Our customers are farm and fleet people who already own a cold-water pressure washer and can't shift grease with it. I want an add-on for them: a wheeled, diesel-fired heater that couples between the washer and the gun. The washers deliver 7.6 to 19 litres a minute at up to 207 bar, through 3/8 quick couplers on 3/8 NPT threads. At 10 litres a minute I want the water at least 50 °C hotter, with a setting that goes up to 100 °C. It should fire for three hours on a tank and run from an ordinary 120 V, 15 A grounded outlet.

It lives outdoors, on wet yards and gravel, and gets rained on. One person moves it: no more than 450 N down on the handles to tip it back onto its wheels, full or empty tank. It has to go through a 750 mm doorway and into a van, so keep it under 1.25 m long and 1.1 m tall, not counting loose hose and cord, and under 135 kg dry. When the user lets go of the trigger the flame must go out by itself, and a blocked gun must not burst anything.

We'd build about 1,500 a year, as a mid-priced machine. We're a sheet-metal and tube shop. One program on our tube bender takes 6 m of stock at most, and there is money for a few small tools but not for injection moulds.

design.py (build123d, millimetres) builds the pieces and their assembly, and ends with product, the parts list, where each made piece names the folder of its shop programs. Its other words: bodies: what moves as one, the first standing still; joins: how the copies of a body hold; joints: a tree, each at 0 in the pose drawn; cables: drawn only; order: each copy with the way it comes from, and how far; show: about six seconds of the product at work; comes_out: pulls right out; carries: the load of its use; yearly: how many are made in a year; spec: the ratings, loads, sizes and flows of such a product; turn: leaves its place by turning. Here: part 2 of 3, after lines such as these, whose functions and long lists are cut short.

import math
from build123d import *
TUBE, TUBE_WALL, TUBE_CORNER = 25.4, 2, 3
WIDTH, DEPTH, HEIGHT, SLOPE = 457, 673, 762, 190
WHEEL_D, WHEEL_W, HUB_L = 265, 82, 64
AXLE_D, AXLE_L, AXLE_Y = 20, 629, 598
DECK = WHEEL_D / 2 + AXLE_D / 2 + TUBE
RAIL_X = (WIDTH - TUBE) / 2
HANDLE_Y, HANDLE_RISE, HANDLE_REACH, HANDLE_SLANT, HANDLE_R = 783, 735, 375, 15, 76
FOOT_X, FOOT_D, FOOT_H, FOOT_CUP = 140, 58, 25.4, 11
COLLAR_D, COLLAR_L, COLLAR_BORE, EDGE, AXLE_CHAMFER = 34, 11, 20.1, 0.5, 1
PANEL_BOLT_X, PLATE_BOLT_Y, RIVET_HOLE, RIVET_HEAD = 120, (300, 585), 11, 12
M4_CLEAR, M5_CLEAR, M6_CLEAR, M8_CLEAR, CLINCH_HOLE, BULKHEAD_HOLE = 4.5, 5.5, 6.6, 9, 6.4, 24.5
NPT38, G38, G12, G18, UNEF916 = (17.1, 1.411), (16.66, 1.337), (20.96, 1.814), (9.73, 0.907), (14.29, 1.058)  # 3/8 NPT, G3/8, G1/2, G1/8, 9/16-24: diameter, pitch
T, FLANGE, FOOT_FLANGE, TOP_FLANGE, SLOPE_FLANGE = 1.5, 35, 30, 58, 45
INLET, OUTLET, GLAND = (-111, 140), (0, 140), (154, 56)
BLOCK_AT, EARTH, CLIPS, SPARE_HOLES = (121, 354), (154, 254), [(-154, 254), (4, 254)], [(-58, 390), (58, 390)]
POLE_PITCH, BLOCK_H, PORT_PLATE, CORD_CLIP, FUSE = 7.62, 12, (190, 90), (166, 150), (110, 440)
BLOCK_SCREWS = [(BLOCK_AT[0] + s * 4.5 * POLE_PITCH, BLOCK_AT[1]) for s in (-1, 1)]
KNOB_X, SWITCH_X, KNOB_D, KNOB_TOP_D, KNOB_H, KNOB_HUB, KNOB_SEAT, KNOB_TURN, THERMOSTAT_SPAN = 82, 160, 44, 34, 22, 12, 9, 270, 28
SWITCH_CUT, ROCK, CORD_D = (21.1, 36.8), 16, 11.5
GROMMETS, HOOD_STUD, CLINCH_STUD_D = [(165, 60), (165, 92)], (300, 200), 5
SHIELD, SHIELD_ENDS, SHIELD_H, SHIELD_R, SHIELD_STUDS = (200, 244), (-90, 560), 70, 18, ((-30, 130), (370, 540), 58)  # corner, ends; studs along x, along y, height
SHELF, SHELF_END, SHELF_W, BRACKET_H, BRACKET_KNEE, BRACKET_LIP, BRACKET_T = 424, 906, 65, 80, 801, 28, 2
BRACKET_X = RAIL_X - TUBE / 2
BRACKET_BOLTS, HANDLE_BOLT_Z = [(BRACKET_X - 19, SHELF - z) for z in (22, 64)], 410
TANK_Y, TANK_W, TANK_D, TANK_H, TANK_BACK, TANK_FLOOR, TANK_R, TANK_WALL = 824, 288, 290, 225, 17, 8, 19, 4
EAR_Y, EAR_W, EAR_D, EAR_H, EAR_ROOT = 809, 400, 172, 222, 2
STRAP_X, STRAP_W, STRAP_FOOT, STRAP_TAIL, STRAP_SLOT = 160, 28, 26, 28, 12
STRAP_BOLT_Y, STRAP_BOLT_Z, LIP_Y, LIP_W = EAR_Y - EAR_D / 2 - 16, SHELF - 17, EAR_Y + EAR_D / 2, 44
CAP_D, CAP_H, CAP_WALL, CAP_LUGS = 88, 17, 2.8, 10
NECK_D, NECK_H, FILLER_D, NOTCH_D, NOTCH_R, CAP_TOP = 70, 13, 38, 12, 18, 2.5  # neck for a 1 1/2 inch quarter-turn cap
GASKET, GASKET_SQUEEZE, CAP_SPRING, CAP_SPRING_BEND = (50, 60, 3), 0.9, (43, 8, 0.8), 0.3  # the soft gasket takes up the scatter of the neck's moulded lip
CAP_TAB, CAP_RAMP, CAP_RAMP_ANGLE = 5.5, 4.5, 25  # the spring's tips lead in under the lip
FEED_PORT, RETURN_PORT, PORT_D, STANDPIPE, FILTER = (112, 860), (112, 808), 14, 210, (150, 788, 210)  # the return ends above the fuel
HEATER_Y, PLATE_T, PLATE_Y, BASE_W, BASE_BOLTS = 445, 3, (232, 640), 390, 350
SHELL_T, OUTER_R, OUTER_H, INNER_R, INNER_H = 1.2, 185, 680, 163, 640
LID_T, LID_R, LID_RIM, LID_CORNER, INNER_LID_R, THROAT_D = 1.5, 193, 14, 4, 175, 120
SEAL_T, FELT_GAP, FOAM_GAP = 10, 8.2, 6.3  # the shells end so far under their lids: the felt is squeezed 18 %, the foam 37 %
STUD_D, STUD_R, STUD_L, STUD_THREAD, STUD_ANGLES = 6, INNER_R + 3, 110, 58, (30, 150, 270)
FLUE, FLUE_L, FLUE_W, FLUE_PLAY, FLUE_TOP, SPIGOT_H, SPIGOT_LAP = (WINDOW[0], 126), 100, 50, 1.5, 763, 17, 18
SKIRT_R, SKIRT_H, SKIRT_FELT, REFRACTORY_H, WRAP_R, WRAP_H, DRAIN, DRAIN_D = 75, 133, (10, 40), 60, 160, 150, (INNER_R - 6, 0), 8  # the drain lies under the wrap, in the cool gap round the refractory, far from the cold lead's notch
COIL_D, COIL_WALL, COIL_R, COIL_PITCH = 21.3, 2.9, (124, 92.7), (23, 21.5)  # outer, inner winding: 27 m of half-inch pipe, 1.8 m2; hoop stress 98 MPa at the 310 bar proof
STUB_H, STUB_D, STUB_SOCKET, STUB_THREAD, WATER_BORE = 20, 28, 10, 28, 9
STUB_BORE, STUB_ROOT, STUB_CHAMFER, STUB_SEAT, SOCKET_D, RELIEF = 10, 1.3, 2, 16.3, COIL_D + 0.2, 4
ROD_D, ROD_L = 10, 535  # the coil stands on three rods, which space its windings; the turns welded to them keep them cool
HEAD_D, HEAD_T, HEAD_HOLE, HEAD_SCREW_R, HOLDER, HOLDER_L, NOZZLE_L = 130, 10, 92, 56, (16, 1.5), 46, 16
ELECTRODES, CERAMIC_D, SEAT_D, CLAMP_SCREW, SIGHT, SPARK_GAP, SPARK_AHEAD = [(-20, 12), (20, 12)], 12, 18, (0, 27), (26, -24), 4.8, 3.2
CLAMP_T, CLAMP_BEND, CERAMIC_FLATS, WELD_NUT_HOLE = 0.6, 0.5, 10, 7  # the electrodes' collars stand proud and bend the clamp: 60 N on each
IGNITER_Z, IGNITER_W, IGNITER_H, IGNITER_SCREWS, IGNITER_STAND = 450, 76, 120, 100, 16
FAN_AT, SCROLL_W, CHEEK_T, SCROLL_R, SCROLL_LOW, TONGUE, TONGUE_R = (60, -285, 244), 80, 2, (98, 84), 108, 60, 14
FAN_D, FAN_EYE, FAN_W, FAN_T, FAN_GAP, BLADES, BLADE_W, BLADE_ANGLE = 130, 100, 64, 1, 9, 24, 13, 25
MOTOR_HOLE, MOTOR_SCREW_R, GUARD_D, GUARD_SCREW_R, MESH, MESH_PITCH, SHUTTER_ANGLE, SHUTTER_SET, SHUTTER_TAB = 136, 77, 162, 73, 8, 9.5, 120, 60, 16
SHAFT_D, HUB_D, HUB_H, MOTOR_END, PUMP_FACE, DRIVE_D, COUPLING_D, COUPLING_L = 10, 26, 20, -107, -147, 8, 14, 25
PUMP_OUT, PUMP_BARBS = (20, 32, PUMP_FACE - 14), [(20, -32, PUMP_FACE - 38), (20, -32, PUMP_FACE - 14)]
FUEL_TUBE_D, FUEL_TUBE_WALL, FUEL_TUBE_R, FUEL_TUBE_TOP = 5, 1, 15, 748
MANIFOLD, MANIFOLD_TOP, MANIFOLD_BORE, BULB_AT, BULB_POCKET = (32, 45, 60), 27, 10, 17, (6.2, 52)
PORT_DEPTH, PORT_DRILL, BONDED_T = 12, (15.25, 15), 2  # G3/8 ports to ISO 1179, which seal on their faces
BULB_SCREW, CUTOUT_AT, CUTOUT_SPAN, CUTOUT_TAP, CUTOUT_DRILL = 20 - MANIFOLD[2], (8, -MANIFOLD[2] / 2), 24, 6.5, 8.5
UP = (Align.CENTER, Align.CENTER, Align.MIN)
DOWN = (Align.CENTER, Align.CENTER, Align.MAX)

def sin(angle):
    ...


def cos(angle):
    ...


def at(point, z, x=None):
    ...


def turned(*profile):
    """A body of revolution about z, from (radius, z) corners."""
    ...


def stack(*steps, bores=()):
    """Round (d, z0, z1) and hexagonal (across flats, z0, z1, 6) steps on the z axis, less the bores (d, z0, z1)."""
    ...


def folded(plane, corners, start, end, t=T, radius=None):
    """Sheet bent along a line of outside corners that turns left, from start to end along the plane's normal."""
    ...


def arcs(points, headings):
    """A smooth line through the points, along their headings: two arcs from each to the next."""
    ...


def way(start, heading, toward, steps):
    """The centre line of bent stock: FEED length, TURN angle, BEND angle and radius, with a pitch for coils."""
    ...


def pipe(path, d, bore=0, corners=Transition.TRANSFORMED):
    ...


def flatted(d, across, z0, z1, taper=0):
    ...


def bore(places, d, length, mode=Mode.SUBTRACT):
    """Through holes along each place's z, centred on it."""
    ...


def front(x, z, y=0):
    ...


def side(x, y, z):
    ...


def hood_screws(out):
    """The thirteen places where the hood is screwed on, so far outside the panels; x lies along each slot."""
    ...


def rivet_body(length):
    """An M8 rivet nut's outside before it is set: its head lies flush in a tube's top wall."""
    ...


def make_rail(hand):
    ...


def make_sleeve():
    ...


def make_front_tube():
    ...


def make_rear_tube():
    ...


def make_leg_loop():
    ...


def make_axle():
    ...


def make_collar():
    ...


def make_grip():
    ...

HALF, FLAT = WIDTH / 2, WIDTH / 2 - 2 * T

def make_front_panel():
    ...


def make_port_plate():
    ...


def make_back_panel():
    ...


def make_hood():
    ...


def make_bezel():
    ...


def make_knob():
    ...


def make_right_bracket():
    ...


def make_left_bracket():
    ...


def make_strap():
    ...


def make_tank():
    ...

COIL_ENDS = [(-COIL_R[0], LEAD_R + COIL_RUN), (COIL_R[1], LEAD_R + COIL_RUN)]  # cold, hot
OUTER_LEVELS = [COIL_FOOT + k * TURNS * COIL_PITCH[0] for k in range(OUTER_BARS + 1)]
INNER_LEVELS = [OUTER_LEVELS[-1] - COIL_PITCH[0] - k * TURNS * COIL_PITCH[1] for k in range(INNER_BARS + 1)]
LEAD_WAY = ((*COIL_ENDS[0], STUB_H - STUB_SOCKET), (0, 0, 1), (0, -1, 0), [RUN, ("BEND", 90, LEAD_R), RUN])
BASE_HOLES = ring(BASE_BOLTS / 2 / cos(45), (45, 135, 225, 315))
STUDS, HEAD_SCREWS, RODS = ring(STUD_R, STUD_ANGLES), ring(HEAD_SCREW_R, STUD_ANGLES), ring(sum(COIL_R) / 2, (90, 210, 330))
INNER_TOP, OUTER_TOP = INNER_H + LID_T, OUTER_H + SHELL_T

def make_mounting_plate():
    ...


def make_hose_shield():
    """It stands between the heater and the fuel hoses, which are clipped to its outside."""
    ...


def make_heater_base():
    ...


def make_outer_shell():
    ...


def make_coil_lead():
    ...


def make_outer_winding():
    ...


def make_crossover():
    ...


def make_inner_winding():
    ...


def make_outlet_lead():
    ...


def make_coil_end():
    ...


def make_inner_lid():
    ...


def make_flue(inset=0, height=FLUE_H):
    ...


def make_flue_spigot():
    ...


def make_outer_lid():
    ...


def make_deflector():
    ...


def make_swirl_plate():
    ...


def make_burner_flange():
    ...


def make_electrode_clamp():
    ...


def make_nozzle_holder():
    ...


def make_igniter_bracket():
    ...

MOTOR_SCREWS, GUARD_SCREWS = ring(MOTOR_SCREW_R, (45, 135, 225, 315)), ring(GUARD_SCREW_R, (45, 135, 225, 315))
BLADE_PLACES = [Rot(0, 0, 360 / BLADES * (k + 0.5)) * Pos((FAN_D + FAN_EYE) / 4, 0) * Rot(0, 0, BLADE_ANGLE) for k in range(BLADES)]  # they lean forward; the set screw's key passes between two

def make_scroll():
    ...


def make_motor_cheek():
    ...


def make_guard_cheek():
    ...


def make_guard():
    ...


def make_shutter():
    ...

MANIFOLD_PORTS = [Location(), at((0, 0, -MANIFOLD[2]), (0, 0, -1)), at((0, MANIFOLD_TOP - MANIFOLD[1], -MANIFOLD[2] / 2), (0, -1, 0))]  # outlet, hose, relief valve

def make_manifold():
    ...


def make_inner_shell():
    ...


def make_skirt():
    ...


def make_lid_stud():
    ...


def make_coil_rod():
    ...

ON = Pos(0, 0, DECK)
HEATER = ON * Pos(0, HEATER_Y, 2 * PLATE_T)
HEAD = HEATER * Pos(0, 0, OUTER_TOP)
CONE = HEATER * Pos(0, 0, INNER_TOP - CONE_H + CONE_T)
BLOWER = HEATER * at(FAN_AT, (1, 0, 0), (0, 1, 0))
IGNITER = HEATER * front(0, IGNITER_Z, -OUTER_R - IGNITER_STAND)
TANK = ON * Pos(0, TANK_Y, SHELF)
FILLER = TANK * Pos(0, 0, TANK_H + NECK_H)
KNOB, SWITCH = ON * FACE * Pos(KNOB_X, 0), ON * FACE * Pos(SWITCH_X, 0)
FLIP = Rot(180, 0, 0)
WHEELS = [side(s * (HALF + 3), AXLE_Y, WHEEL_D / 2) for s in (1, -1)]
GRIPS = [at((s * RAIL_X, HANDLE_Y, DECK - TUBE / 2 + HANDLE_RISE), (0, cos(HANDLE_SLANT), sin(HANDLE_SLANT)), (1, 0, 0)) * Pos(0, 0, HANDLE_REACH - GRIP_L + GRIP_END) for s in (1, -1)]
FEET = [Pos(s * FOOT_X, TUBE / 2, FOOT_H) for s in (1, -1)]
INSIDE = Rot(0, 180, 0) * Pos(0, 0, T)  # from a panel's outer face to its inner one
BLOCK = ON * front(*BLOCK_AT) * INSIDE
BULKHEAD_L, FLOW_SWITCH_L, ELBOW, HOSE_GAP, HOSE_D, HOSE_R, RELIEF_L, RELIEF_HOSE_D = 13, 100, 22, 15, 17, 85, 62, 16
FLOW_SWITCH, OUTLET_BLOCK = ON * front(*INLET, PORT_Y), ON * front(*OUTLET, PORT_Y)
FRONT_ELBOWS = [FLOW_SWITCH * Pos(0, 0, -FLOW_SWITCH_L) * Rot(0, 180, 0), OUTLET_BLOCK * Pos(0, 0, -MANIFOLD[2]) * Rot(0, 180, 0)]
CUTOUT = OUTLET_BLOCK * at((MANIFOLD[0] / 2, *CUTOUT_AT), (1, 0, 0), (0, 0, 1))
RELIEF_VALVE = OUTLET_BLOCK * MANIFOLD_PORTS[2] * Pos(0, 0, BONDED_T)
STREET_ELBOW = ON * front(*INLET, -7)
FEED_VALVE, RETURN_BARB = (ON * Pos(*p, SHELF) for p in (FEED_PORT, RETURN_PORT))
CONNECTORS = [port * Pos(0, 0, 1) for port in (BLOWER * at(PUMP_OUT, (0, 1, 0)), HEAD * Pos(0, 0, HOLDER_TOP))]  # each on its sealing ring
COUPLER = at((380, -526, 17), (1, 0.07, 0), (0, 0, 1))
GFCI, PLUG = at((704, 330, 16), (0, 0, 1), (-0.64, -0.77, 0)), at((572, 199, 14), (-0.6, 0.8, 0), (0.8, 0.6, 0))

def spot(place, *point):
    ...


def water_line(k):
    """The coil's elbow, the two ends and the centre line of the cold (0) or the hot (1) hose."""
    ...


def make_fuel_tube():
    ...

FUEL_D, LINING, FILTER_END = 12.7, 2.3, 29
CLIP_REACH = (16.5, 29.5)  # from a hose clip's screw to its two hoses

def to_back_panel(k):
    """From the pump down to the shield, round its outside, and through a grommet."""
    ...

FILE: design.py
FUEL_LINES = {  # corners of the 1/4 inch fuel hoses, from the deck
    "Tank hose": [(*FEED_PORT, SHELF - 28), (*FEED_PORT, 345), (*FILTER[:2], 290), (*FILTER[:2], FILTER[2] + FILTER_END)],
    "Feed hose": [*to_back_panel(0), (*FILTER[:2], 128), (*FILTER[:2], FILTER[2] - FILTER_END)],
    "Return hose": [*to_back_panel(1), (140, 772, 138), (*RETURN_PORT, 215), (*RETURN_PORT, SHELF - 12)]}
RELIEF_END = spot(RELIEF_VALVE, 0, 0, RELIEF_L + 2) - (0, 0, DECK)

RELIEF_LINE = [RELIEF_END, (RELIEF_END.X, RELIEF_END.Y, -45), (RELIEF_END.X, RELIEF_END.Y + 40, -85)]  # it ends under the frame and points away from the user
HOSE_START = STREET_ELBOW * at((-42, 0, 30), (-1, 0, 0), (0, 1, 0))
HOSE_FINISH, HOSE_STEP = COUPLER * FLIP, 6
INLET_HOSE = [(-325, -82, 297), (-318, -213, 252), (-214, -384, 180), (-42, -492, 95), (125, -515, 56), (245, -470, 45), (298, -323, 44), (212, -150, 44), (37, -66, 44), (-112, -112, 44),
              (-172, -270, 40), (-90, -440, 18), (80, -500, 14), (225, -462, 14), (285, -323, 14), (205, -165, 14), (35, -88, 14), (-125, -135, 14), (-205, -290, 14), (-110, -478, 14), (76, -543, 14)]


# ---------------------------------------------------------------- bought parts
def hose(corners, d, inside, radius):
    with BuildLine() as line:
        FilletPolyline(*corners, radius=radius)
    return pipe(line.wire(), d, inside)


def make_inlet_hose():
    a, b = HOSE_START, HOSE_FINISH  # 3/8 inch two-wire hose in its scuff cover
    points, corners = [spot(a, 0, 0, 80), *map(Vector, INLET_HOSE), spot(b, 0, 0, 80)], []
    for arc in arcs(points, [Plane(a).z_dir, *((r - p).normalized() for p, r in zip(points, points[2:])), -Plane(b).z_dir]):
        steps = math.ceil(math.degrees(arc.length / arc.radius) / HOSE_STEP)  # its loops are laid in steps of a few degrees
        corners += [arc @ (k / steps) for k in range(steps)]
    with BuildLine() as line:
        Polyline(spot(a, 0, 0, 30), *corners, points[-1], spot(b, 0, 0, 30))
    return pipe(line.wire(), 26, 9.5, Transition.RIGHT)


def make_rim():
    with BuildPart() as rim:
        add(turned((10.05, 0), (20, 0), (20, 50), (60, 50), (60, 10), (73, 10), (73, 12.5), (62.5, 12.5), (62.5, 78.5), (73, 78.5), (73, 81), (69, 81), (62, 76), (59, 54), (38, 54), (34, 60), (20, 60), (20, HUB_L), (10.05, HUB_L)))
        add(hose([(-48, 6, 52), (-48, 6, 72), (-48, -14, 72)], 7, 0, 6))  # valve
    return rim.part


def make_tyre():
    r, mid, teeth = WHEEL_D / 2, 45.5, 48
    step = math.pi * r / teeth + 0.2
    with BuildPart() as zigzag:
        with BuildSketch(Plane.YZ.offset(r - 3.5)):
            with Locations(*[(0, mid + 13 * k) for k in (-1.5, -0.5, 0.5, 1.5)]):
                Polygon((-step, -4), (0, 2), (step, -4), (step, -2), (0, 4), (-step, -2), align=None)
        extrude(amount=5)
    with BuildPart() as tyre:
        with BuildSketch(Plane.XZ) as section:
            with Locations(((r + 62.5) / 2, mid)):
                Rectangle(r - 62.5, WHEEL_W)
            chamfer(section.vertices().group_by(Axis.X)[-1], 4)  # shoulders
            with Locations((68, mid - 43), (68, mid + 43)):
                Rectangle(11, 20, mode=Mode.SUBTRACT)  # room for the rim's lips
        revolve(axis=Axis.Z)
        with PolarLocations(0, teeth):
            add(zigzag.part, mode=Mode.SUBTRACT)
        with Locations((0, 0, mid - WHEEL_W / 2), (0, 0, mid + WHEEL_W / 2)):
            with PolarLocations(r, 2 * teeth):
                Box(18, 2, 12, mode=Mode.SUBTRACT)  # sipes in the shoulders
    return tyre.part


FLANGE_HEADS = {5: (8, 11.8), 6: (10, 14.2), 8: (13, 17.9)}  # across flats, flange


def make_flange_bolt(d, length):
    across, head = FLANGE_HEADS[d]
    return stack((d, -length, 0), (head, 0, 0.22 * d), (across, 0, 1.05 * d, 6))


def make_flange_nut(d):
    across, head = FLANGE_HEADS[d]
    return stack((head, 0, 0.2 * d), (across, 0, d, 6), bores=[(d, 0, d)])


def make_cap_nut(d, across):
    with BuildPart() as nut:
        add(stack((across, 0, 0.8 * d, 6), (0.95 * across, 0, 2 * d)))
        fillet(nut.faces().sort_by(Axis.Z)[-1].edges(), 0.45 * across)
        Cylinder(d / 2, 1.3 * d, align=UP, mode=Mode.SUBTRACT)
    return nut.part


def make_round_head(d, length, head, high, key):
    with BuildPart() as screw:
        add(turned((0, -length), (d / 2, -length), (d / 2, 0), (head / 2, 0), (head / 2, 0.2 * high), (0.4 * head, 0.65 * high), (0.24 * head, high), (0, high)))
        add(stack((key, 0.35 * high, high, 6)), mode=Mode.SUBTRACT)
    return screw.part


def make_set_screw(d, length):
    return stack((d, -length, 0), bores=[(d / 2, -2.3, 0, 6)])


def make_washer(inside, outside, thick):
    return stack((outside, 0, thick), bores=[(inside, 0, thick)])


def make_elbow(socket, corner, leg, leg_bores, body):
    """A 90 degree fitting: its first end on z, its second along -y from the corner."""
    with BuildPart() as elbow:
        add(socket)
        with Locations((0, 0, corner)):
            Sphere(12) if body == "round" else Box(24, 24, 24)
            with Locations(Rot(90, 0, 0)):
                add(stack(*leg))
                add(stack((WATER_BORE, -WATER_BORE / 2, 60), *leg_bores), mode=Mode.SUBTRACT)
        add(stack((WATER_BORE - 0.5, -20, corner)), mode=Mode.SUBTRACT)
    return elbow.part


def make_swivel():
    """A G1/2 swivel nut, and the 60 degree nose that it draws into the coil end's seat."""
    with BuildPart() as swivel:
        add(stack((27, 0, 21, 6), bores=[(G12[0], 0, 12)]))
        add(turned((0, 7), *[(STUB_SEAT / 2 + (z - 11) * math.tan(math.radians(30)), z) for z in (7, 12)], (0, 12)))
    return swivel.part


def make_relief_valve():
    """Straight, so that it screws in and out beside the panel; its poppet is shut."""
    return stack((G38[0], -PORT_DEPTH, 0), (27, 0, RELIEF_L, 6), (10.5, RELIEF_L, RELIEF_L + BARB_L), bores=[(8, -PORT_DEPTH, 14), (8, 20, RELIEF_L + BARB_L)])


def make_flow_switch():
    with BuildPart() as switch:
        add(stack((30, -FLOW_SWITCH_L, 0, 6), bores=[(G38[0], -PORT_DEPTH, 0), (11, -FLOW_SWITCH_L, 0), (G38[0], -FLOW_SWITCH_L, PORT_DEPTH - FLOW_SWITCH_L)]))
        with Locations((0, 19, -70)):
            Box(14, 10, 30)  # reed contact
    return switch.part


def make_motor():
    with BuildPart() as motor:
        add(stack((172, -7, -CHEEK_T), (100, MOTOR_END, -7), (44, PUMP_FACE, MOTOR_END), bores=[(SHAFT_D + 0.1, MOTOR_END, 0), (32, PUMP_FACE, MOTOR_END)]))
        bore(MOTOR_SCREWS, M5_CLEAR, 20)
        bore([p * Pos(0, 0, -3) for p in PUMP_SCREWS], 5, 8)
    return motor.part


def make_motor_shaft():
    with BuildPart() as shaft:
        add(flatted(DRIVE_D, DRIVE_D - 1, MOTOR_END - 12, MOTOR_END + 1))
        add(stack((SHAFT_D - 0.03, MOTOR_END + 1, FAN_GAP)))
        add(flatted(SHAFT_D - 0.03, SHAFT_D - 1, FAN_GAP, FAN_GAP + FAN_T + HUB_H + 2))
    return shaft.part


def make_fan_wheel():
    top = FAN_W + 2 * FAN_T
    with BuildPart() as wheel:
        add(stack((FAN_D, 0, FAN_T), (HUB_D, 0, FAN_T + HUB_H), (FAN_D, top - FAN_T, top), bores=[(SHAFT_D, 0, top), (FAN_EYE, top - FAN_T, top)]))
        with Locations(*BLADE_PLACES):
            Box(BLADE_W, FAN_T, top, align=UP)
        bore([side(HUB_D / 2, 0, FAN_T + HUB_H / 2)], 6, HUB_D)  # M6
    return wheel.part


def make_coupling():
    with BuildPart() as coupling:
        Cylinder(COUPLING_D / 2, COUPLING_L, align=UP)
        add(flatted(DRIVE_D + 0.1, DRIVE_D - 0.9, 0, COUPLING_L), mode=Mode.SUBTRACT)  # bears on the flats of both shafts
    return coupling.part


PUMP_SCREWS = [at((22 * cos(a), 22 * sin(a), PUMP_FACE + 7), (cos(a), sin(a), 0)) for a in (90, 210, 330)]
SOLENOID = at((-10, 32, PUMP_FACE - 34), (0, 1, 0), (1, 0, 0))
BARB_D, BARB_L = 7.2, 20
TANK_STEM = [(9.3, -4, 12), (10.5, 8, 10)]  # squeezes its grommet 13 %, and hooks behind it


def make_pump():
    with BuildPart() as pump:
        with Locations((0, 0, PUMP_FACE)):
            Box(60, 64, 52, align=DOWN)
        add(stack((32, PUMP_FACE, PUMP_FACE + 14), bores=[(DRIVE_D + 0.1, PUMP_FACE, PUMP_FACE + 14), (14.1, PUMP_FACE, PUMP_FACE + 4.1)]))
        with Locations(SOLENOID):
            add(stack((28, 0, 36), (10, 36, 41, 6)))
        with Locations(*[at(p, (0, -1, 0)) for p in PUMP_BARBS]):
            add(stack((BARB_D, 0, BARB_L)))
            add(stack((4, -18, BARB_L)), mode=Mode.SUBTRACT)
        with Locations(at(PUMP_OUT, (0, 1, 0))):
            add(stack((G18[0], -9, 0), (5, -50, 0)), mode=Mode.SUBTRACT)
        bore([(PUMP_OUT[0], -15, PUMP_FACE - 26)], 6, 30)  # gears, regulator and valve lie in this way
    return pump.part


def make_pump_shaft():
    with BuildPart() as shaft:
        add(stack((14, PUMP_FACE, PUMP_FACE + 4)))
        add(flatted(DRIVE_D, DRIVE_D - 1, PUMP_FACE, MOTOR_END - 14))
    return shaft.part

def make_electrode():
    x, tip = -ELECTRODES[0][0] - SPARK_GAP / 2 - 0.7, -HOLDER_L - NOZZLE_L - SPARK_AHEAD + 0.7
    with BuildPart() as electrode:
        add(turned((0, -38), (6, -38), (6, -CLAMP_BEND), (9, -CLAMP_BEND), (9, 0), (6, 3), (6, 30), (2, 30), (2, 38), (0, 38)))
        with Locations(*[(s * (CERAMIC_FLATS / 2 + 2), 0, -CLAMP_BEND) for s in (1, -1)]):
            Box(4, CERAMIC_D, 40, align=DOWN, mode=Mode.SUBTRACT)  # flats for the clamp's fork
        add(hose([(0, 0, -37), (0, 0, tip + x), (x, 0, tip)], 2, 0, 4))
    return electrode.part


def make_transformer():
    with BuildPart() as transformer:
        Box(60, IGNITER_H, 2, align=UP)
        Box(70, 76, 56, align=UP)
        with Locations(*[at((x, 38, 36), (0, 1, 0)) for x in (-18, 18)]):
            Cylinder(7, 14, align=UP)
        bore([(0, s * IGNITER_SCREWS / 2) for s in (1, -1)], M5_CLEAR, 6)
    return transformer.part


def make_thermostat():
    with BuildPart() as thermostat:
        Box(44, 36, 30, align=DOWN)
        with Locations((-10, -22, -21), (10, -22, -21), (0, -22, -8)):
            Box(6.3, 10, 0.8)  # push-on terminals, and one for earth
        bore([(0, 0)], 6.1, 12)
        bore([(s * THERMOSTAT_SPAN / 2, 0) for s in (1, -1)], 4, 12)
    return thermostat.part


def make_spindle():
    with BuildPart() as spindle:
        add(stack((6, -5, 5)))
        add(flatted(6, 4.6, 5, KNOB_H + 1.5))
    return spindle.part


def make_knob_clip():
    with BuildPart() as clip:  # outside over its barbs, inside where its leaves stand free
        add(flatted(7.2, 5.8, 0, 9))
        add(flatted(5.8, 4.4, 0, 9), mode=Mode.SUBTRACT)
        Box(8, 1.5, 20, align=(Align.MAX, Align.CENTER, Align.CENTER), mode=Mode.SUBTRACT)  # open seam
    return clip.part


def make_cutout():
    with BuildPart() as cutout:
        with BuildSketch():
            SlotOverall(CUTOUT_SPAN + 8, 8)
        extrude(amount=0.7)
        add(stack((17, 0, 2), (16, 0, 17), (5, 0, 21)))  # cap, potted body, reset button in its boot
        with Locations((-6, 0, 17), (6, 0, 17)):
            Cylinder(1.6, 3, align=UP)  # its two insulated leads leave here
        bore([(s * CUTOUT_SPAN / 2, 0) for s in (1, -1)], 3.4, 4)
    return cutout.part


def make_fuse_holder():
    with BuildPart() as holder:
        with BuildSketch():
            with Locations((0, 5)):
                RectangleRounded(14, 24, 3)
        extrude(amount=2)
        bore([side(1, 17, 7) * Pos(0, 0, -1)], 14, 56, Mode.ADD)
        bore([(0, 0)], 7, 6)
    return holder.part


ROCK_Z = 6


def make_switch_body():
    with BuildPart() as body:
        Box(25, 50, 2.6, align=UP)
        Box(SWITCH_CUT[0] - 0.5, SWITCH_CUT[1] - 0.5, 28, align=DOWN)
        with Locations((0, 0, -T)):
            Box(12, SWITCH_CUT[1] + 1.4, 5, align=DOWN)  # catches
        with Locations((0, -10, -28), (0, 0, -28), (0, 10, -28)):
            Box(6.3, 0.8, 9, align=DOWN)
        bore([side(1, 0, ROCK_Z) * Pos(0, 0, -1)], 12.2, 18.2)
    return body.part


def make_rocker():
    with BuildPart() as rocker:
        with BuildSketch(Plane.YZ):
            with BuildLine():
                Polyline((-24, 3), (-24, 0), (24, 0), (24, 3))
                ThreePointArc((24, 3), (0, 8), (-24, 3))
            make_face()
        extrude(amount=11.5, both=True)
        bore([side(1, 0, 0) * Pos(0, 0, -1)], 12, 18, Mode.ADD)
        with Locations((0, 13, 7)):
            Box(9, 9, 3.5, mode=Mode.SUBTRACT)  # lens
        with Locations((0, -20.5, 3.8), (0, 20.5, 3.8)):
            with GridLocations(4.5, 3, 4, 2):
                Cylinder(0.8, 3.6)  # grip dots
    return rocker.part


POLES, TAG_REACH, TAG_T, CLIP_T, CLIP_D = [POLE_PITCH * (k - 3.5) for k in range(8)], 13.5, 0.8, 1.6, 14.6


def make_terminal_block():
    with BuildPart() as block:
        Box(10.5 * POLE_PITCH, 22, BLOCK_H, align=UP)
        with Locations(*[(x, 0, BLOCK_H) for x in POLES]):
            Box(POLE_PITCH - 1, 22, BLOCK_H, mode=Mode.SUBTRACT)
        with Locations(*[(x, y) for x in POLES for y in (-5.5, 5.5)]):
            Cylinder(2.4, 9, align=UP)
        bore([(x - BLOCK_AT[0], 0) for x, z in BLOCK_SCREWS], M4_CLEAR, 3 * BLOCK_H)
    return block.part


def make_terminal_cover():
    with BuildPart() as cover:
        with Locations((0, 0, BLOCK_H + 1.5)):
            Box(8 * POLE_PITCH - 1.5, 25, BLOCK_H, align=DOWN)  # it reaches down over both wire sides
        Box(8 * POLE_PITCH, 22, BLOCK_H, align=UP, mode=Mode.SUBTRACT)
        with Locations(*[(x, 0) for x in POLES]):
            Box(3.5, 30, BLOCK_H, align=UP, mode=Mode.SUBTRACT)
    return cover.part


def make_hose_clip():
    """A P-clip closed round both fuel hoses; its lining is squeezed."""
    with BuildPart() as clip:
        with BuildSketch(Plane.XZ):
            Polygon((-6, 0), (CLIP_REACH[0], 0), (CLIP_REACH[0], CLIP_T), (-6, CLIP_T), align=None)
            with Locations((sum(CLIP_REACH) / 2, LINING + FUEL_D / 2)):
                SlotCenterToCenter(CLIP_REACH[1] - CLIP_REACH[0], FUEL_D + 2 * LINING)
                SlotCenterToCenter(CLIP_REACH[1] - CLIP_REACH[0], FUEL_D - 0.4, mode=Mode.SUBTRACT)
        extrude(amount=6, both=True)
        bore([(0, 0)], 5.3, 4 * CLIP_T)
    return clip.part


def make_tag(foot, thick, d, length, inside):
    """A flat eye on an M5 screw, with a sleeve beside it: ring terminal or cable clip."""
    with BuildPart() as tag:
        Cylinder(foot / 2, thick, align=UP)
        Box(TAG_REACH, 0.7 * foot, thick, align=(Align.MIN, Align.CENTER, Align.MIN))
        sleeve = at((TAG_REACH, 0, d / 2), (0, 1, 0) if inside > 4 else (1, 0, 0))
        bore([sleeve], d, length, Mode.ADD)
        bore([sleeve], inside, length)
        bore([(0, 0)], 5.3, 4 * thick)
    return tag.part


def make_gfci():
    with BuildPart() as gfci:
        with BuildSketch(Plane.XY.offset(-16)):
            Polygon((-43, -18), (0, -25), (43, -18), (43, 18), (0, 25), (-43, 18), align=None)
        extrude(amount=30)
        chamfer(gfci.faces().sort_by(Axis.Z)[-1].edges(), 6)
        with Locations((9, 0, 14)):
            Box(22, 14, 5)  # reset
        with Locations((-15, 0, 14)):
            Box(10, 14, 4)  # test
        with Locations(side(43, 0, 0), side(-43, 0, 0)):
            add(stack((15, 0, 16), *[(19, z, z + 3) for z in (1, 6, 11)]))
    return gfci.part


def make_plug():
    with BuildPart() as plug:
        add(turned((0, 0), (14, 0), (14, 42), (8, 54), (0, 54)))
        with PolarLocations(14, 8):
            with Locations((0, 0, 20)):
                Box(2, 2.5, 26, mode=Mode.SUBTRACT)
    return plug.part


def make_plug_pins():
    with BuildPart() as pins:  # NEMA 5-15P
        with Locations((-6.35, 5.2), (6.35, 5.2)):
            Box(1.5, 6.35, 17.5, align=DOWN)
        with Locations((0, -6.7)):
            Cylinder(2.4, 20.6, align=DOWN)
    return pins.part


def make_valve_body():
    with BuildPart() as body:
        add(stack(*TANK_STEM, (20, -26, -4, 4), (BARB_D, -26 - BARB_L, -26), bores=[(4, -50, 12)]))
        bore([front(0, -15, 4)], 10.1, 22)
    return body.part


def make_valve_lever():
    with BuildPart() as lever:
        bore([front(0, -15, 4.5)], 10, 22, Mode.ADD)
        with Locations((0, 16.5, -23)):
            Box(10, 4, 30)
        bore([(0, 0, -15)], 4, 12)
    return lever.part


def make_refractory():
    with BuildPart() as floor:
        Cylinder(INNER_R - SHELL_T - 4, REFRACTORY_H, align=UP)
        bore([(x, y - 3) for x, y in COIL_ENDS], STUB_D + 10, 4 * REFRACTORY_H)
        bore(RODS, ROD_D + 4, 4 * REFRACTORY_H)
        bore([DRAIN], DRAIN_D, 4 * REFRACTORY_H)
    return floor.part


def make_coil_wrap():
    """It keeps the gas off the shell where the flame turns."""
    with BuildPart() as wrap:
        add(stack((2 * WRAP_R, REFRACTORY_H, REFRACTORY_H + WRAP_H), bores=[(2 * COIL_R[0] + COIL_D - 2, 0, INNER_H)]))
        add(pipe(way(*LEAD_WAY), COIL_D), mode=Mode.SUBTRACT)  # pressed round the lead
    return wrap.part


def make_inner_seal():
    with BuildPart() as seal:
        add(make_washer(2 * INNER_R - 12, 2 * INNER_R + 18, SEAL_T))
        bore(STUDS, STUD_D, 4 * SEAL_T)
    return seal.part


SPRING_Z = CAP_SPRING_BEND - TANK_WALL - CAP_SPRING[2]  # from the neck's top, as are the cap's other sizes


def make_cap():
    seat = GASKET[2] - GASKET_SQUEEZE
    top = seat + CAP_TOP
    with BuildPart() as cap:
        for wall, height, mode in ((0, CAP_H, Mode.ADD), (CAP_WALL, CAP_H - CAP_TOP, Mode.SUBTRACT)):
            with BuildSketch(Plane.XY.offset(top - CAP_H)):
                Circle(CAP_D / 2 - wall)
                with PolarLocations(CAP_D / 2, CAP_LUGS):
                    Rectangle(8 + 2 * wall, 12 + 2 * wall, mode=Mode.SUBTRACT)
            extrude(amount=height, mode=mode)
        add(stack((GASKET[0], 0.6, seat), (FILLER_D - 1, -2, seat), (12, SPRING_Z + CAP_SPRING[2], seat)))  # the gasket's seat, the spigot and the spring's post
        with Locations((0, 0, top)):
            Cylinder(24, 1.4, mode=Mode.SUBTRACT)
        bore([(0, 0)], 1.5, 4 * CAP_H)  # vent
    return cap.part


def make_cap_spring():
    """It passes the neck's notches; a quarter turn on, it bears under the lip and squeezes the gasket."""
    length, width, t = CAP_SPRING
    top, drop = SPRING_Z + t, CAP_RAMP * math.tan(math.radians(CAP_RAMP_ANGLE))
    tip = folded(Plane.XZ, [(width / 2, top - drop), (width / 2 - CAP_RAMP, top), (-width / 2, top)], -length / 2, CAP_TAB - length / 2, t, 5 * t)
    with BuildPart() as spring:
        with BuildSketch(Plane.XY.offset(SPRING_Z)):
            Rectangle(width, length - 2 * CAP_TAB)
            Circle(0.75, mode=Mode.SUBTRACT)
        extrude(amount=t)
        with PolarLocations(0, 2):
            add(tip)
    return spring.part


def make_grommet():
    return turned((6.5, -T - 3), (8.5, -T - 3), (10.4, -T), (9, -T), (9, 0), (11.5, 0), (11.5, 2), (6.5, 2))


# ---------------------------------------------------------------- assembly
def each(places, piece, offset=Location()):
    return [place * offset * piece for place in places]


def within(unit, points, z=0):
    return [unit * Pos(*p, z) for p in points]


def hose_mouths(corners):
    return [ON * at(a, Vector(b) - Vector(a)) for a, b in (corners[:2], corners[:-3:-1])]


WATER = [water_line(0), water_line(1)]
FRAME_BOLTS = [*(ON * Pos(s * RAIL_X, y, PLATE_T) for s in (1, -1) for y in PLATE_BOLT_Y), *(ON * Pos(s * PANEL_BOLT_X, y, T) for y in (TUBE / 2, DEPTH - TUBE / 2) for s in (1, -1))]
SHORT_BOLTS = [*(ON * front(s * x, z, DEPTH - T) for s in (1, -1) for x, z in BRACKET_BOLTS), *(ON * Pos(s * STRAP_X, STRAP_BOLT_Y, SHELF + T) for s in (1, -1)),
               *(ON * front(s * STRAP_X, STRAP_BOLT_Z, LIP_Y + T) * FLIP for s in (1, -1))]
HANDLE_BOLTS = [ON * side(s * HALF, HANDLE_Y, HANDLE_BOLT_Z) for s in (1, -1)]
EARTH_SCREW, CLIP_SCREWS = ON * front(*EARTH), [ON * front(*p) for p in CLIPS]
PORTS = ON * front((INLET[0] + OUTLET[0]) / 2, INLET[1]) * INSIDE
HOSE_STUDS = [*(ON * at((x, SHIELD[1], SHIELD_STUDS[2]), (0, -1, 0), (0, 0, -1)) for x in SHIELD_STUDS[0]), *(ON * at((SHIELD[0], y, SHIELD_STUDS[2]), (1, 0, 0), (0, 0, -1)) for y in SHIELD_STUDS[1])]
HOOD_EARTH = ON * at((-HALF, *HOOD_STUD), (1, 0, 0), (0, -1, 0))
WELD_STUDS = [ON * at((-BRACKET_X, 120, -TUBE / 2), (1, 0, 0), (0, -1, 0)), ON * front(-GROMMETS[0][0], 120, DEPTH - T) * Rot(0, 0, -90),
              ON * front(*CORD_CLIP) * INSIDE * Rot(0, 0, 180), ON * front(*FUSE) * INSIDE, PORTS * at((0, 25, PLATE_T), (0, 0, 1), (0, 1, 0)), *HOSE_STUDS]  # earths of frame and back panel; cord clip; fuse holder; earth of the water fittings
CABLE_CLIPS = [*(p * INSIDE * Rot(0, 0, -90) for p in CLIP_SCREWS), WELD_STUDS[2] * Pos(0, 0, 1)]
BURNER_SCREWS = [*(p * FLIP for p in within(BLOWER, MOTOR_SCREWS, -7)), *within(BLOWER, GUARD_SCREWS, SCROLL_W + CHEEK_T + T), BLOWER * Pos(0, 0, SCROLL_W + CHEEK_T + 2 * T),
                 *(IGNITER * Pos(0, s * IGNITER_SCREWS / 2, 2) for s in (1, -1)), HEAD * Pos(*CLAMP_SCREW, -CLAMP_T) * FLIP]
BURNER_NUTS = [*within(BLOWER, MOTOR_SCREWS), *(p * FLIP for p in within(BLOWER, GUARD_SCREWS, SCROLL_W)), BLOWER * Pos(0, 0, SCROLL_W + CHEEK_T) * FLIP, *(IGNITER * Pos(0, s * IGNITER_SCREWS / 2, -T) * FLIP for s in (1, -1))]
BEZEL_SCREWS = [KNOB * Pos(s * THERMOSTAT_SPAN / 2, 0, T) for s in (1, -1)]
FAN = BLOWER * Pos(0, 0, FAN_GAP)
EARTH_TAGS = [EARTH_SCREW * INSIDE * Pos(0, 0, 0.6) * Rot(0, 0, -90),  # the cord's earth has a nut of its own
              *(EARTH_SCREW * INSIDE * Pos(0, 0, 5.6 + TAG_T * k) * Rot(0, 0, 200 - 50 * k) for k in range(1, 8)), WELD_STUDS[0] * Pos(0, 0, 1), HOOD_EARTH, *(WELD_STUDS[k] * Pos(0, 0, 1) for k in (1, 4))]
M5_NUTS = [*(EARTH_TAGS[k] * Pos(0, 0, TAG_T) for k in (0, 7, 8, 9, 10)), *(p * Pos(0, 0, CLIP_T) for p in CABLE_CLIPS), WELD_STUDS[3] * Pos(0, 0, 2), EARTH_TAGS[11] * Pos(0, 0, TAG_T),
           *(p * Pos(0, 0, 1 + CLIP_T) for p in HOSE_STUDS)]

if __name__ == "__main__":
    assembly = Compound(children=[
        Pos(RAIL_X, 0, DECK - TUBE / 2) * make_rail(1),  # Right rail-1
        Pos(-RAIL_X, 0, DECK - TUBE / 2) * make_rail(-1),  # Left rail-1
        Pos(0, TUBE / 2, DECK - TUBE / 2) * make_front_tube(),  # Front tube-1
        Pos(0, DEPTH - TUBE / 2, DECK - TUBE / 2) * make_rear_tube(),  # Rear tube-1
        Pos(0, TUBE / 2, FOOT_H + TUBE / 2) * make_leg_loop(),  # Leg loop-1
        Pos(0, AXLE_Y, WHEEL_D / 2) * Rot(0, 90, 0) * make_axle(),  # Axle-1
        *each(WHEELS, make_washer(21, 37, 3), Pos(0, 0, -3)),  # Axle washer
        *each(WHEELS, make_rim()),  # Wheel rim
        *each(WHEELS, make_tyre()),  # Tyre
        *each(WHEELS, make_collar(), Pos(0, 0, HUB_L + 0.4)),  # Collar
        *each(WHEELS, make_set_screw(6, 6), side(AXLE_D / 2 + 6, 0, HUB_L + 0.4 + COLLAR_L / 2)),  # Collar screw
        *each(FEET, stack((FOOT_D, -FOOT_H, -FOOT_CUP), (FOOT_D - 3, -FOOT_CUP, -1.5))),  # Foot
        *each(FEET, stack((FOOT_D, -FOOT_CUP, 0), (8, 0, 35), bores=[(FOOT_D - 3, -FOOT_CUP, -1.5)])),  # Foot stud
        *each(FEET, make_washer(8.4, 24, 2), Pos(0, 0, TUBE)),  # Foot washer
        *each(FEET, make_cap_nut(8, 13), Pos(0, 0, TUBE + 2)),  # Foot nut
        *each(GRIPS, make_grip()),  # Grip
        ON * make_back_panel(),  # Back panel-1
        ON * make_right_bracket(),  # Right bracket-1
        ON * make_left_bracket(),  # Left bracket-1
        TANK * make_tank(),  # Tank-1
        ON * Pos(0, HEATER_Y) * make_mounting_plate(),  # Mounting plate-1
        ON * make_hose_shield(),  # Hose shield-1
        *each([Pos(p.position.X, p.position.Y, DECK) for p in FRAME_BOLTS], rivet_body(16) - stack((8, -16, 0), (9, -8, 0))),  # Rivet nut
        *each(FRAME_BOLTS + within(HEATER, BASE_HOLES), make_flange_bolt(8, 20)),  # Frame bolt
        *each(within(HEATER, BASE_HOLES, -2 * PLATE_T), make_flange_nut(8), FLIP),  # Frame nut
        HEATER * make_heater_base(),  # Heater base-1
        HEATER * Rot(0, 0, 90) * make_inner_shell(),  # Inner shell-1
        HEATER * Rot(0, 0, 90) * make_outer_shell(),  # Outer shell-1
        *each(within(HEATER, STUDS, OUTER_TOP + 7 - STUD_L), make_lid_stud()),  # Lid stud
        HEATER * make_refractory(),  # Refractory-1
        HEATER * make_coil_lead(),  # Coil lead-1

        *each([HEATER * Pos(0, 0, z) for z in OUTER_LEVELS[:-1]], make_outer_winding()),  # Outer winding
        HEATER * Pos(0, 0, OUTER_LEVELS[-1]) * make_crossover(),  # Crossover-1
        *each([HEATER * Pos(0, 0, z) for z in INNER_LEVELS[:-1]], make_inner_winding()),  # Inner winding
        HEATER * Pos(0, 0, INNER_LEVELS[-1]) * make_outlet_lead(),  # Outlet lead-1
        HEATER * make_coil_wrap(),  # Coil wrap-1
        *each(within(HEATER, RODS), make_coil_rod()),  # Coil rod
        *each(within(HEATER, COIL_ENDS), make_coil_end()),  # Coil end
        *each(within(HEATER, COIL_ENDS, -PLATE_T - 3), make_washer(22, 39, 3)),  # Coil washer
        *each(within(HEATER, COIL_ENDS, -PLATE_T - 3), stack((27, 0, 8, 6), bores=[(G12[0], 0, 8)]), FLIP),  # Coil nut
        HEATER * Pos(0, 0, INNER_H - SEAL_T) * make_inner_seal(),  # Inner seal-1
        HEATER * Pos(0, 0, INNER_H) * make_inner_lid(),  # Inner lid-1
        HEATER * Pos(0, 0, INNER_H - SKIRT_H) * make_skirt(),  # Skirt-1
        HEATER * Pos(0, 0, INNER_H - SKIRT_H) * make_washer(2 * SKIRT_R, 2 * (SKIRT_R + SKIRT_FELT[0]), SKIRT_FELT[1]),  # Skirt seal-1
        HEATER * Pos(*FLUE, INNER_TOP) * make_flue(),  # Flue-1
        HEATER * Pos(*FLUE, FLUE_TOP - SPIGOT_H - SPIGOT_LAP) * make_flue_spigot(),  # Flue spigot-1
        CONE * make_deflector(),  # Deflector-1
        CONE * make_swirl_plate(),  # Swirl plate-1
        HEATER * Pos(0, 0, OUTER_H) * make_outer_lid(),  # Outer lid-1
        HEATER * Pos(0, 0, OUTER_H - SEAL_T) * make_washer(2 * (LID_R - LID_CORNER - SEAL_T), 2 * (LID_R - LID_CORNER), SEAL_T),  # Outer seal-1
        *each(within(HEAD, STUDS), make_cap_nut(6, 10)),  # Lid nut
        *each(within(HEAD, HEAD_SCREWS, -SHELL_T), stack((WELD_NUT_HOLE - 0.1, -0.7, 0), (10, 0, 4, 6), bores=[(5, -0.7, 4)]), FLIP),  # Weld nut
        HEAD * make_burner_flange(),  # Burner flange-1
        HEAD * make_nozzle_holder(),  # Nozzle holder-1
        HEAD * Pos(0, 0, HEAD_T) * stack((24, 0, 8, 6), bores=[(HOLDER[0], 0, 8)]),  # Holder nut-1
        HEAD * Pos(0, 0, -HOLDER_L) * stack((11, 9, 20), (UNEF916[0], 0, 9), (16, -7, 0, 6), (12, -NOZZLE_L, -7), bores=[(4, 2 - NOZZLE_L, 20), (1, -NOZZLE_L, 0)]),  # Nozzle-1
        *each([HEAD * Pos(x, y) * Rot(0, 0, 180 * (x > 0)) for x, y in ELECTRODES], make_electrode()),  # Electrode
        *each(within(HEAD, ELECTRODES), stack((16, 21, 48), bores=[(CERAMIC_D - 0.6, 21, 30), (4, 30, 38), (7, 38, 48)])),  # Electrode boot
        HEAD * make_electrode_clamp(),  # Electrode clamp-1
        HEAD * Pos(*SIGHT, HEAD_T) * stack((G12[0], -9, 0), (24, 0, 7, 6), bores=[(15, -9, 2), (15, 5, 7)]),  # Sight glass-1
        *each(CONNECTORS, make_washer(10.2, 13.5, 1), FLIP),  # Sealing ring
        *each(CONNECTORS, stack((G18[0], -9, 0), (14, 0, 5, 6), (10, 5, 8), (12, 8, 20, 6), bores=[(3, -9, 20), (FUEL_TUBE_D, 10, 20)])),  # Tube connector
        Pos(spot(CONNECTORS[0], 0, 0, 10)) * make_fuel_tube(),  # Fuel tube-1
        HEATER * Pos(0, 0, IGNITER_Z) * make_igniter_bracket(),  # Igniter bracket-1
        IGNITER * make_transformer(),  # Transformer-1
        BLOWER * make_scroll(),  # Scroll-1
        BLOWER * Pos(0, 0, -CHEEK_T) * make_motor_cheek(),  # Motor cheek-1
        BLOWER * Pos(0, 0, SCROLL_W) * make_guard_cheek(),  # Guard cheek-1
        BLOWER * Pos(0, 0, SCROLL_W + CHEEK_T) * make_guard(),  # Guard-1
        BLOWER * Pos(0, 0, SCROLL_W + CHEEK_T + T) * Rot(0, 0, SHUTTER_SET) * make_shutter(),  # Air shutter-1
        FAN * make_fan_wheel(),  # Fan wheel-1
        *each([FAN * side(SHAFT_D / 2 + 7, 0, FAN_T + HUB_H / 2), OUTLET_BLOCK * at((0, BULB_AT + 11, BULB_SCREW), (0, 1, 0))], make_set_screw(6, 8)),  # Set screw
        BLOWER * make_motor(),  # Motor-1
        BLOWER * make_motor_shaft(),  # Motor shaft-1
        BLOWER * Pos(0, 0, MOTOR_END - 0.5 - COUPLING_L) * make_coupling(),  # Coupling-1
        BLOWER * make_pump(),  # Fuel pump-1
        BLOWER * make_pump_shaft(),  # Pump shaft-1
        *each([BLOWER * p for p in PUMP_SCREWS], make_set_screw(5, 6)),  # Pump screw
        ON * make_front_panel(),  # Front panel-1
        PORTS * make_port_plate(),  # Port plate-1
        ON * make_hood(),  # Hood-1
        *each([ON * p for p in hood_screws(T)] + BURNER_SCREWS, make_flange_bolt(5, 10)),  # Screw
        *each([ON * p * FLIP for p in hood_screws(-T)] + BURNER_NUTS, stack((CLINCH_HOLE, -0.9, 0), (8.7, 0, 2), bores=[(5, -1, 2)])),  # Clinch nut
        *each([EARTH_SCREW, *within(HEAD, HEAD_SCREWS, HEAD_T)], make_round_head(5, 20, 9.5, 2.75, 3)),  # Button screw
        *each(CLIP_SCREWS, make_round_head(5, 10, 9.5, 2.75, 3)),  # Clip screw
        *each(WELD_STUDS, stack((6.5, 0, 1), (5, 1, 10))),  # Weld stud
        HOOD_EARTH * Pos(0, 0, -T) * stack((CLINCH_STUD_D, 0, 10)),  # Clinch stud-1
        *each(M5_NUTS, make_flange_nut(5)),  # Nut
        EARTH_SCREW * INSIDE * make_washer(5.3, 10, 0.6),  # Earth washer-1
        *each(EARTH_TAGS, make_tag(9.5, TAG_T, 4.5, 8, 2.4)),  # Earth tag
        *each(CABLE_CLIPS, make_tag(12, CLIP_T, CLIP_D, 14.4, 10)),  # Cable clip
        WELD_STUDS[3] * make_fuse_holder(),  # Fuse holder-1
        BLOCK * make_terminal_block(),  # Terminal block-1
        BLOCK * make_terminal_cover(),  # Terminal cover-1
        *each([ON * front(*p) for p in BLOCK_SCREWS], make_round_head(4, 20, 7.6, 2.2, 2.5)),  # Block screw
        *each([ON * front(*p) * INSIDE for p in BLOCK_SCREWS], stack((7, 0, 3.2, 6), (6.2, 3.2, 5), bores=[(4, 0, 5)]), Pos(0, 0, BLOCK_H)),  # Block nut
        ON * front(*GLAND) * stack((20, -8, 0), (25, 0, 6.5, 6), (21.2, 6.5, 9), (25, 9, 21, 6), (22, 21, 27), bores=[(13, -8, 15), (CORD_D - 1, 15, 27)]),  # Gland-1
        ON * front(*GLAND) * INSIDE * stack((26, 0, 6, 6), bores=[(20, 0, 6)]),  # Gland nut-1
        GFCI * make_gfci(),  # Interrupter-1
        PLUG * make_plug(),  # Plug-1
        PLUG * make_plug_pins(),  # Plug pins-1
        KNOB * Pos(0, 0, -T) * make_thermostat(),  # Thermostat-1
        KNOB * Pos(0, 0, -T) * make_spindle(),  # Thermostat spindle-1
        OUTLET_BLOCK * Pos(0, BULB_AT, -MANIFOLD[2]) * stack((6, BULB_POCKET[1] - 60, BULB_POCKET[1])),  # Thermostat bulb-1
        CUTOUT * make_cutout(),  # Cut-out-1
        *each([CUTOUT * Pos(s * CUTOUT_SPAN / 2, 0, 0.7) for s in (1, -1)], make_round_head(3, 6, 5.7, 1.65, 2)),  # Cut-out screw
        KNOB * make_bezel(),  # Bezel-1
        *each(BEZEL_SCREWS, make_washer(4.3, 8, 0.5)),  # Thermostat washer
        *each(BEZEL_SCREWS, make_round_head(4, 8, 7.6, 2.2, 2.5), Pos(0, 0, 0.5)),  # Thermostat screw
        KNOB * Pos(0, 0, T + 1) * make_knob(),  # Knob-1
        KNOB * Pos(0, 0, T + 1 + KNOB_SEAT + 0.5) * make_knob_clip(),  # Knob clip-1
        SWITCH * make_switch_body(),  # Switch-1
        SWITCH * Pos(0, 0, ROCK_Z) * Rot(ROCK / 2, 0, 0) * make_rocker(),  # Rocker-1
        *each([ON * front(*p) for p in (INLET, OUTLET)], stack((30, 0, 7, 6), (24, -BULKHEAD_L, 0), (G38[0], -BULKHEAD_L - PORT_DEPTH, 0), bores=[(NPT38[0], -7, 7), (WATER_BORE, -30, 0)])),  # Bulkhead
        *each([ON * front(*p) for p in (INLET, OUTLET)], stack((30, 0, 7, 6), bores=[(24, 0, 7)]), INSIDE * Pos(0, 0, PLATE_T)),  # Bulkhead nut
        ON * front(*OUTLET, -7) * stack((NPT38[0], -11, 2), (22, 2, 10, 6), (17, 10, 17), (13.5, 17, 21), (17, 21, 24), (14.5, 24, 33), bores=[(WATER_BORE, -11, 33)]),  # Outlet nipple-1
        STREET_ELBOW * Rot(0, 0, -90) * make_elbow(stack((NPT38[0], -11, 4), (24, 4, 30)), 30, [(24, 0, 30), (26, 30, 42)], [(NPT38[0], 28, 42)], "round"),  # Street elbow-1
        *each([HOSE_START, HOSE_FINISH], stack((NPT38[0], -11, 7), (24, 7, 14, 6), (20, 14, 18), (28, 18, 24), (31, 24, 78, 8), bores=[(WATER_BORE, -11, 78), (26, 30, 78)])),  # Inlet hose end
        make_inlet_hose(),  # Inlet hose-1
        COUPLER * stack((28, 0, 30, 6), (26, 30, 36), (34, 36, 44), (31, 44, 56), (34, 56, 66), bores=[(NPT38[0], 0, 14), (WATER_BORE, 0, 66), (17.2, 40, 66)]),  # Coupler-1
        FLOW_SWITCH * make_flow_switch(),  # Flow switch-1
        OUTLET_BLOCK * make_manifold(),  # Manifold-1
        *each([FLOW_SWITCH, OUTLET_BLOCK, OUTLET_BLOCK * MANIFOLD_PORTS[2]], make_washer(17.3, 23.8, BONDED_T)),  # Bonded seal
        RELIEF_VALVE * make_relief_valve(),  # Relief valve-1
        ON * hose(RELIEF_LINE, RELIEF_HOSE_D, 9.5, 60),  # Relief hose-1
        hose_mouths(RELIEF_LINE)[0] * Pos(0, 0, 4) * make_washer(RELIEF_HOSE_D - 0.4, RELIEF_HOSE_D + 0.8, 7),  # Relief clamp-1
        *each(FRONT_ELBOWS, make_elbow(stack((G38[0], -10, ELBOW - 10), (23, 0, 2), (22, 2, 8, 6)), ELBOW, [(G38[0], 0, HOSE_GAP + 11)], [], "square")),  # Hose elbow
        *each([w[0] for w in WATER], make_elbow(make_swivel(), 32, [(G38[0], 0, HOSE_GAP + 11)], [], "square")),  # Coil elbow
        *each(WATER[0][1] + WATER[1][1], stack((22, 0, 19, 6), (18, 19, 24), (22.5, 24, 56), bores=[(G38[0], 0, 11), (WATER_BORE, 0, 56), (HOSE_D, 28, 56)])),  # Hose end
        hose(WATER[0][2], HOSE_D, 9.5, HOSE_R),  # Cold hose-1
        hose(WATER[1][2], HOSE_D, 9.5, HOSE_R),  # Hot hose-1
        *each(SHORT_BOLTS, make_flange_bolt(6, 12)),  # Bracket bolt
        *each(HANDLE_BOLTS, make_sleeve()),  # Sleeve
        *each(HANDLE_BOLTS, make_washer(6.4, 18, 1.6)),  # Handle washer
        *each(HANDLE_BOLTS, make_flange_bolt(6, 40), Pos(0, 0, 1.6)),  # Handle bolt
        *each([p * FLIP * Pos(0, 0, T + BRACKET_T) for p in SHORT_BOLTS] + [p * FLIP * Pos(0, 0, TUBE + BRACKET_T) for p in HANDLE_BOLTS] + within(HEATER, STUDS, INNER_TOP)
              + [p * FLIP for p in within(HEATER, STUDS, OUTER_H)], make_flange_nut(6)),  # Flange nut
        FILLER * make_cap(),  # Cap-1
        FILLER * make_cap_spring(),  # Cap spring-1
        FILLER * Pos(0, 0, -GASKET_SQUEEZE) * make_washer(*GASKET),  # Cap gasket-1
        *each([ON * Pos(s * STRAP_X, EAR_Y, SHELF) for s in (1, -1)], make_strap()),  # Strap

        *each([FEED_VALVE, RETURN_BARB], stack((22, -4, 0), (PORT_D + 0.4, 0, TANK_WALL), (17, TANK_WALL, 8), bores=[(9, -4, 8)])),  # Tank grommet
        FEED_VALVE * make_valve_body(),  # Fuel valve-1
        FEED_VALVE * make_valve_lever(),  # Valve lever-1
        RETURN_BARB * stack(*TANK_STEM, (6, 0, STANDPIPE), (14, -10, -4, 6), (BARB_D, -10 - BARB_L, -10), bores=[(4, -30, STANDPIPE)]),  # Return barb-1
        ON * Pos(*FILTER) * stack((41, -27, 27), (44, -3, 2), (BARB_D, -27 - BARB_L, 27 + BARB_L), bores=[(4, -50, 50), (38, -25, 25)]),  # Filter-1
        ON * hose(FUEL_LINES["Tank hose"], FUEL_D, 6.4, 35),  # Tank hose-1
        ON * hose(FUEL_LINES["Feed hose"], FUEL_D, 6.4, 32),  # Feed hose-1
        ON * hose(FUEL_LINES["Return hose"], FUEL_D, 6.4, 32),  # Return hose-1
        *each([p for line in FUEL_LINES.values() for p in hose_mouths(line)], make_washer(FUEL_D - 0.4, FUEL_D + 0.8, 7), Pos(0, 0, 4)),  # Hose clamp
        *each(HOSE_STUDS, make_hose_clip(), Pos(0, 0, 1)),  # Hose clip
        *each([ON * front(*p, DEPTH - T) for p in GROMMETS], make_grommet()),  # Grommet
    ])


# ---------------------------------------------------------------- product
def copies(name, first, last=None):
    return [f"{name}-{k}" for k in (range(first, last + 1) if last else range(1, first + 1))]


def male(size, a, b):
    a, b = ([0, 0, p] if isinstance(p, (int, float)) else list(p) for p in (a, b))
    return {"male": True, "d": size[0], "pitch": size[1], "from": a, "to": b}


def female(size, a, b):
    return {**male(size, a, b), "male": False}


def made(material, finish, *names, **more):
    return {name: {"folder": name.lower().replace(" ", "_"), "material": material, "finish": finish, **more} for name in names}


def bought(name, material, finish, *threads, **more):
    return {"bought": name, "material": material, "finish": finish, **({"threads": list(threads)} if threads else {}), **more}


def steel(name, *threads, **more):
    return bought(name, "zinc steel", "zinc steel", *threads, **more)


def brass(name, *threads, **more):
    return bought(name, "brass", "brass", *threads, **more)


def rubber(name, **more):
    return bought(name, "rubber NBR", "black rubber", **more)


def put(names, way_in=(0, 0, 1), travel=60):
    way_in = Plane(way_in).z_dir if isinstance(way_in, Location) else way_in
    return {"put": names.split(", ") if isinstance(names, str) else names, "from": list(way_in), "travel": travel}


def first(names):
    return {"put": names.split(", ")}


def steered(names, *moves):
    return {"put": names, "path": [list(move) for move in moves]}


def laid(name, how="threaded"):
    return {"put": [name], "in_place": how}


def group(name, *steps):
    return {"group": name, "steps": list(steps)}


def cable(d, finish, *points):
    points = [Vector(p) for p in points]
    ways = [(points[min(k + 1, len(points) - 1)] - points[max(k - 1, 0)]).normalized() for k in range(len(points))]
    return {"d": d, "finish": finish, "through": [["frame", list(p), list(w)] for p, w in zip(points, ways)]}


def wire(colour, *points):
    """14 AWG, insulated for 125 C; on a tab it ends in a fully insulated receptacle."""
    return cable(2.6, f"{colour} plastic", *points)


def deck(x, y, z):
    return (x, y, DECK + z)
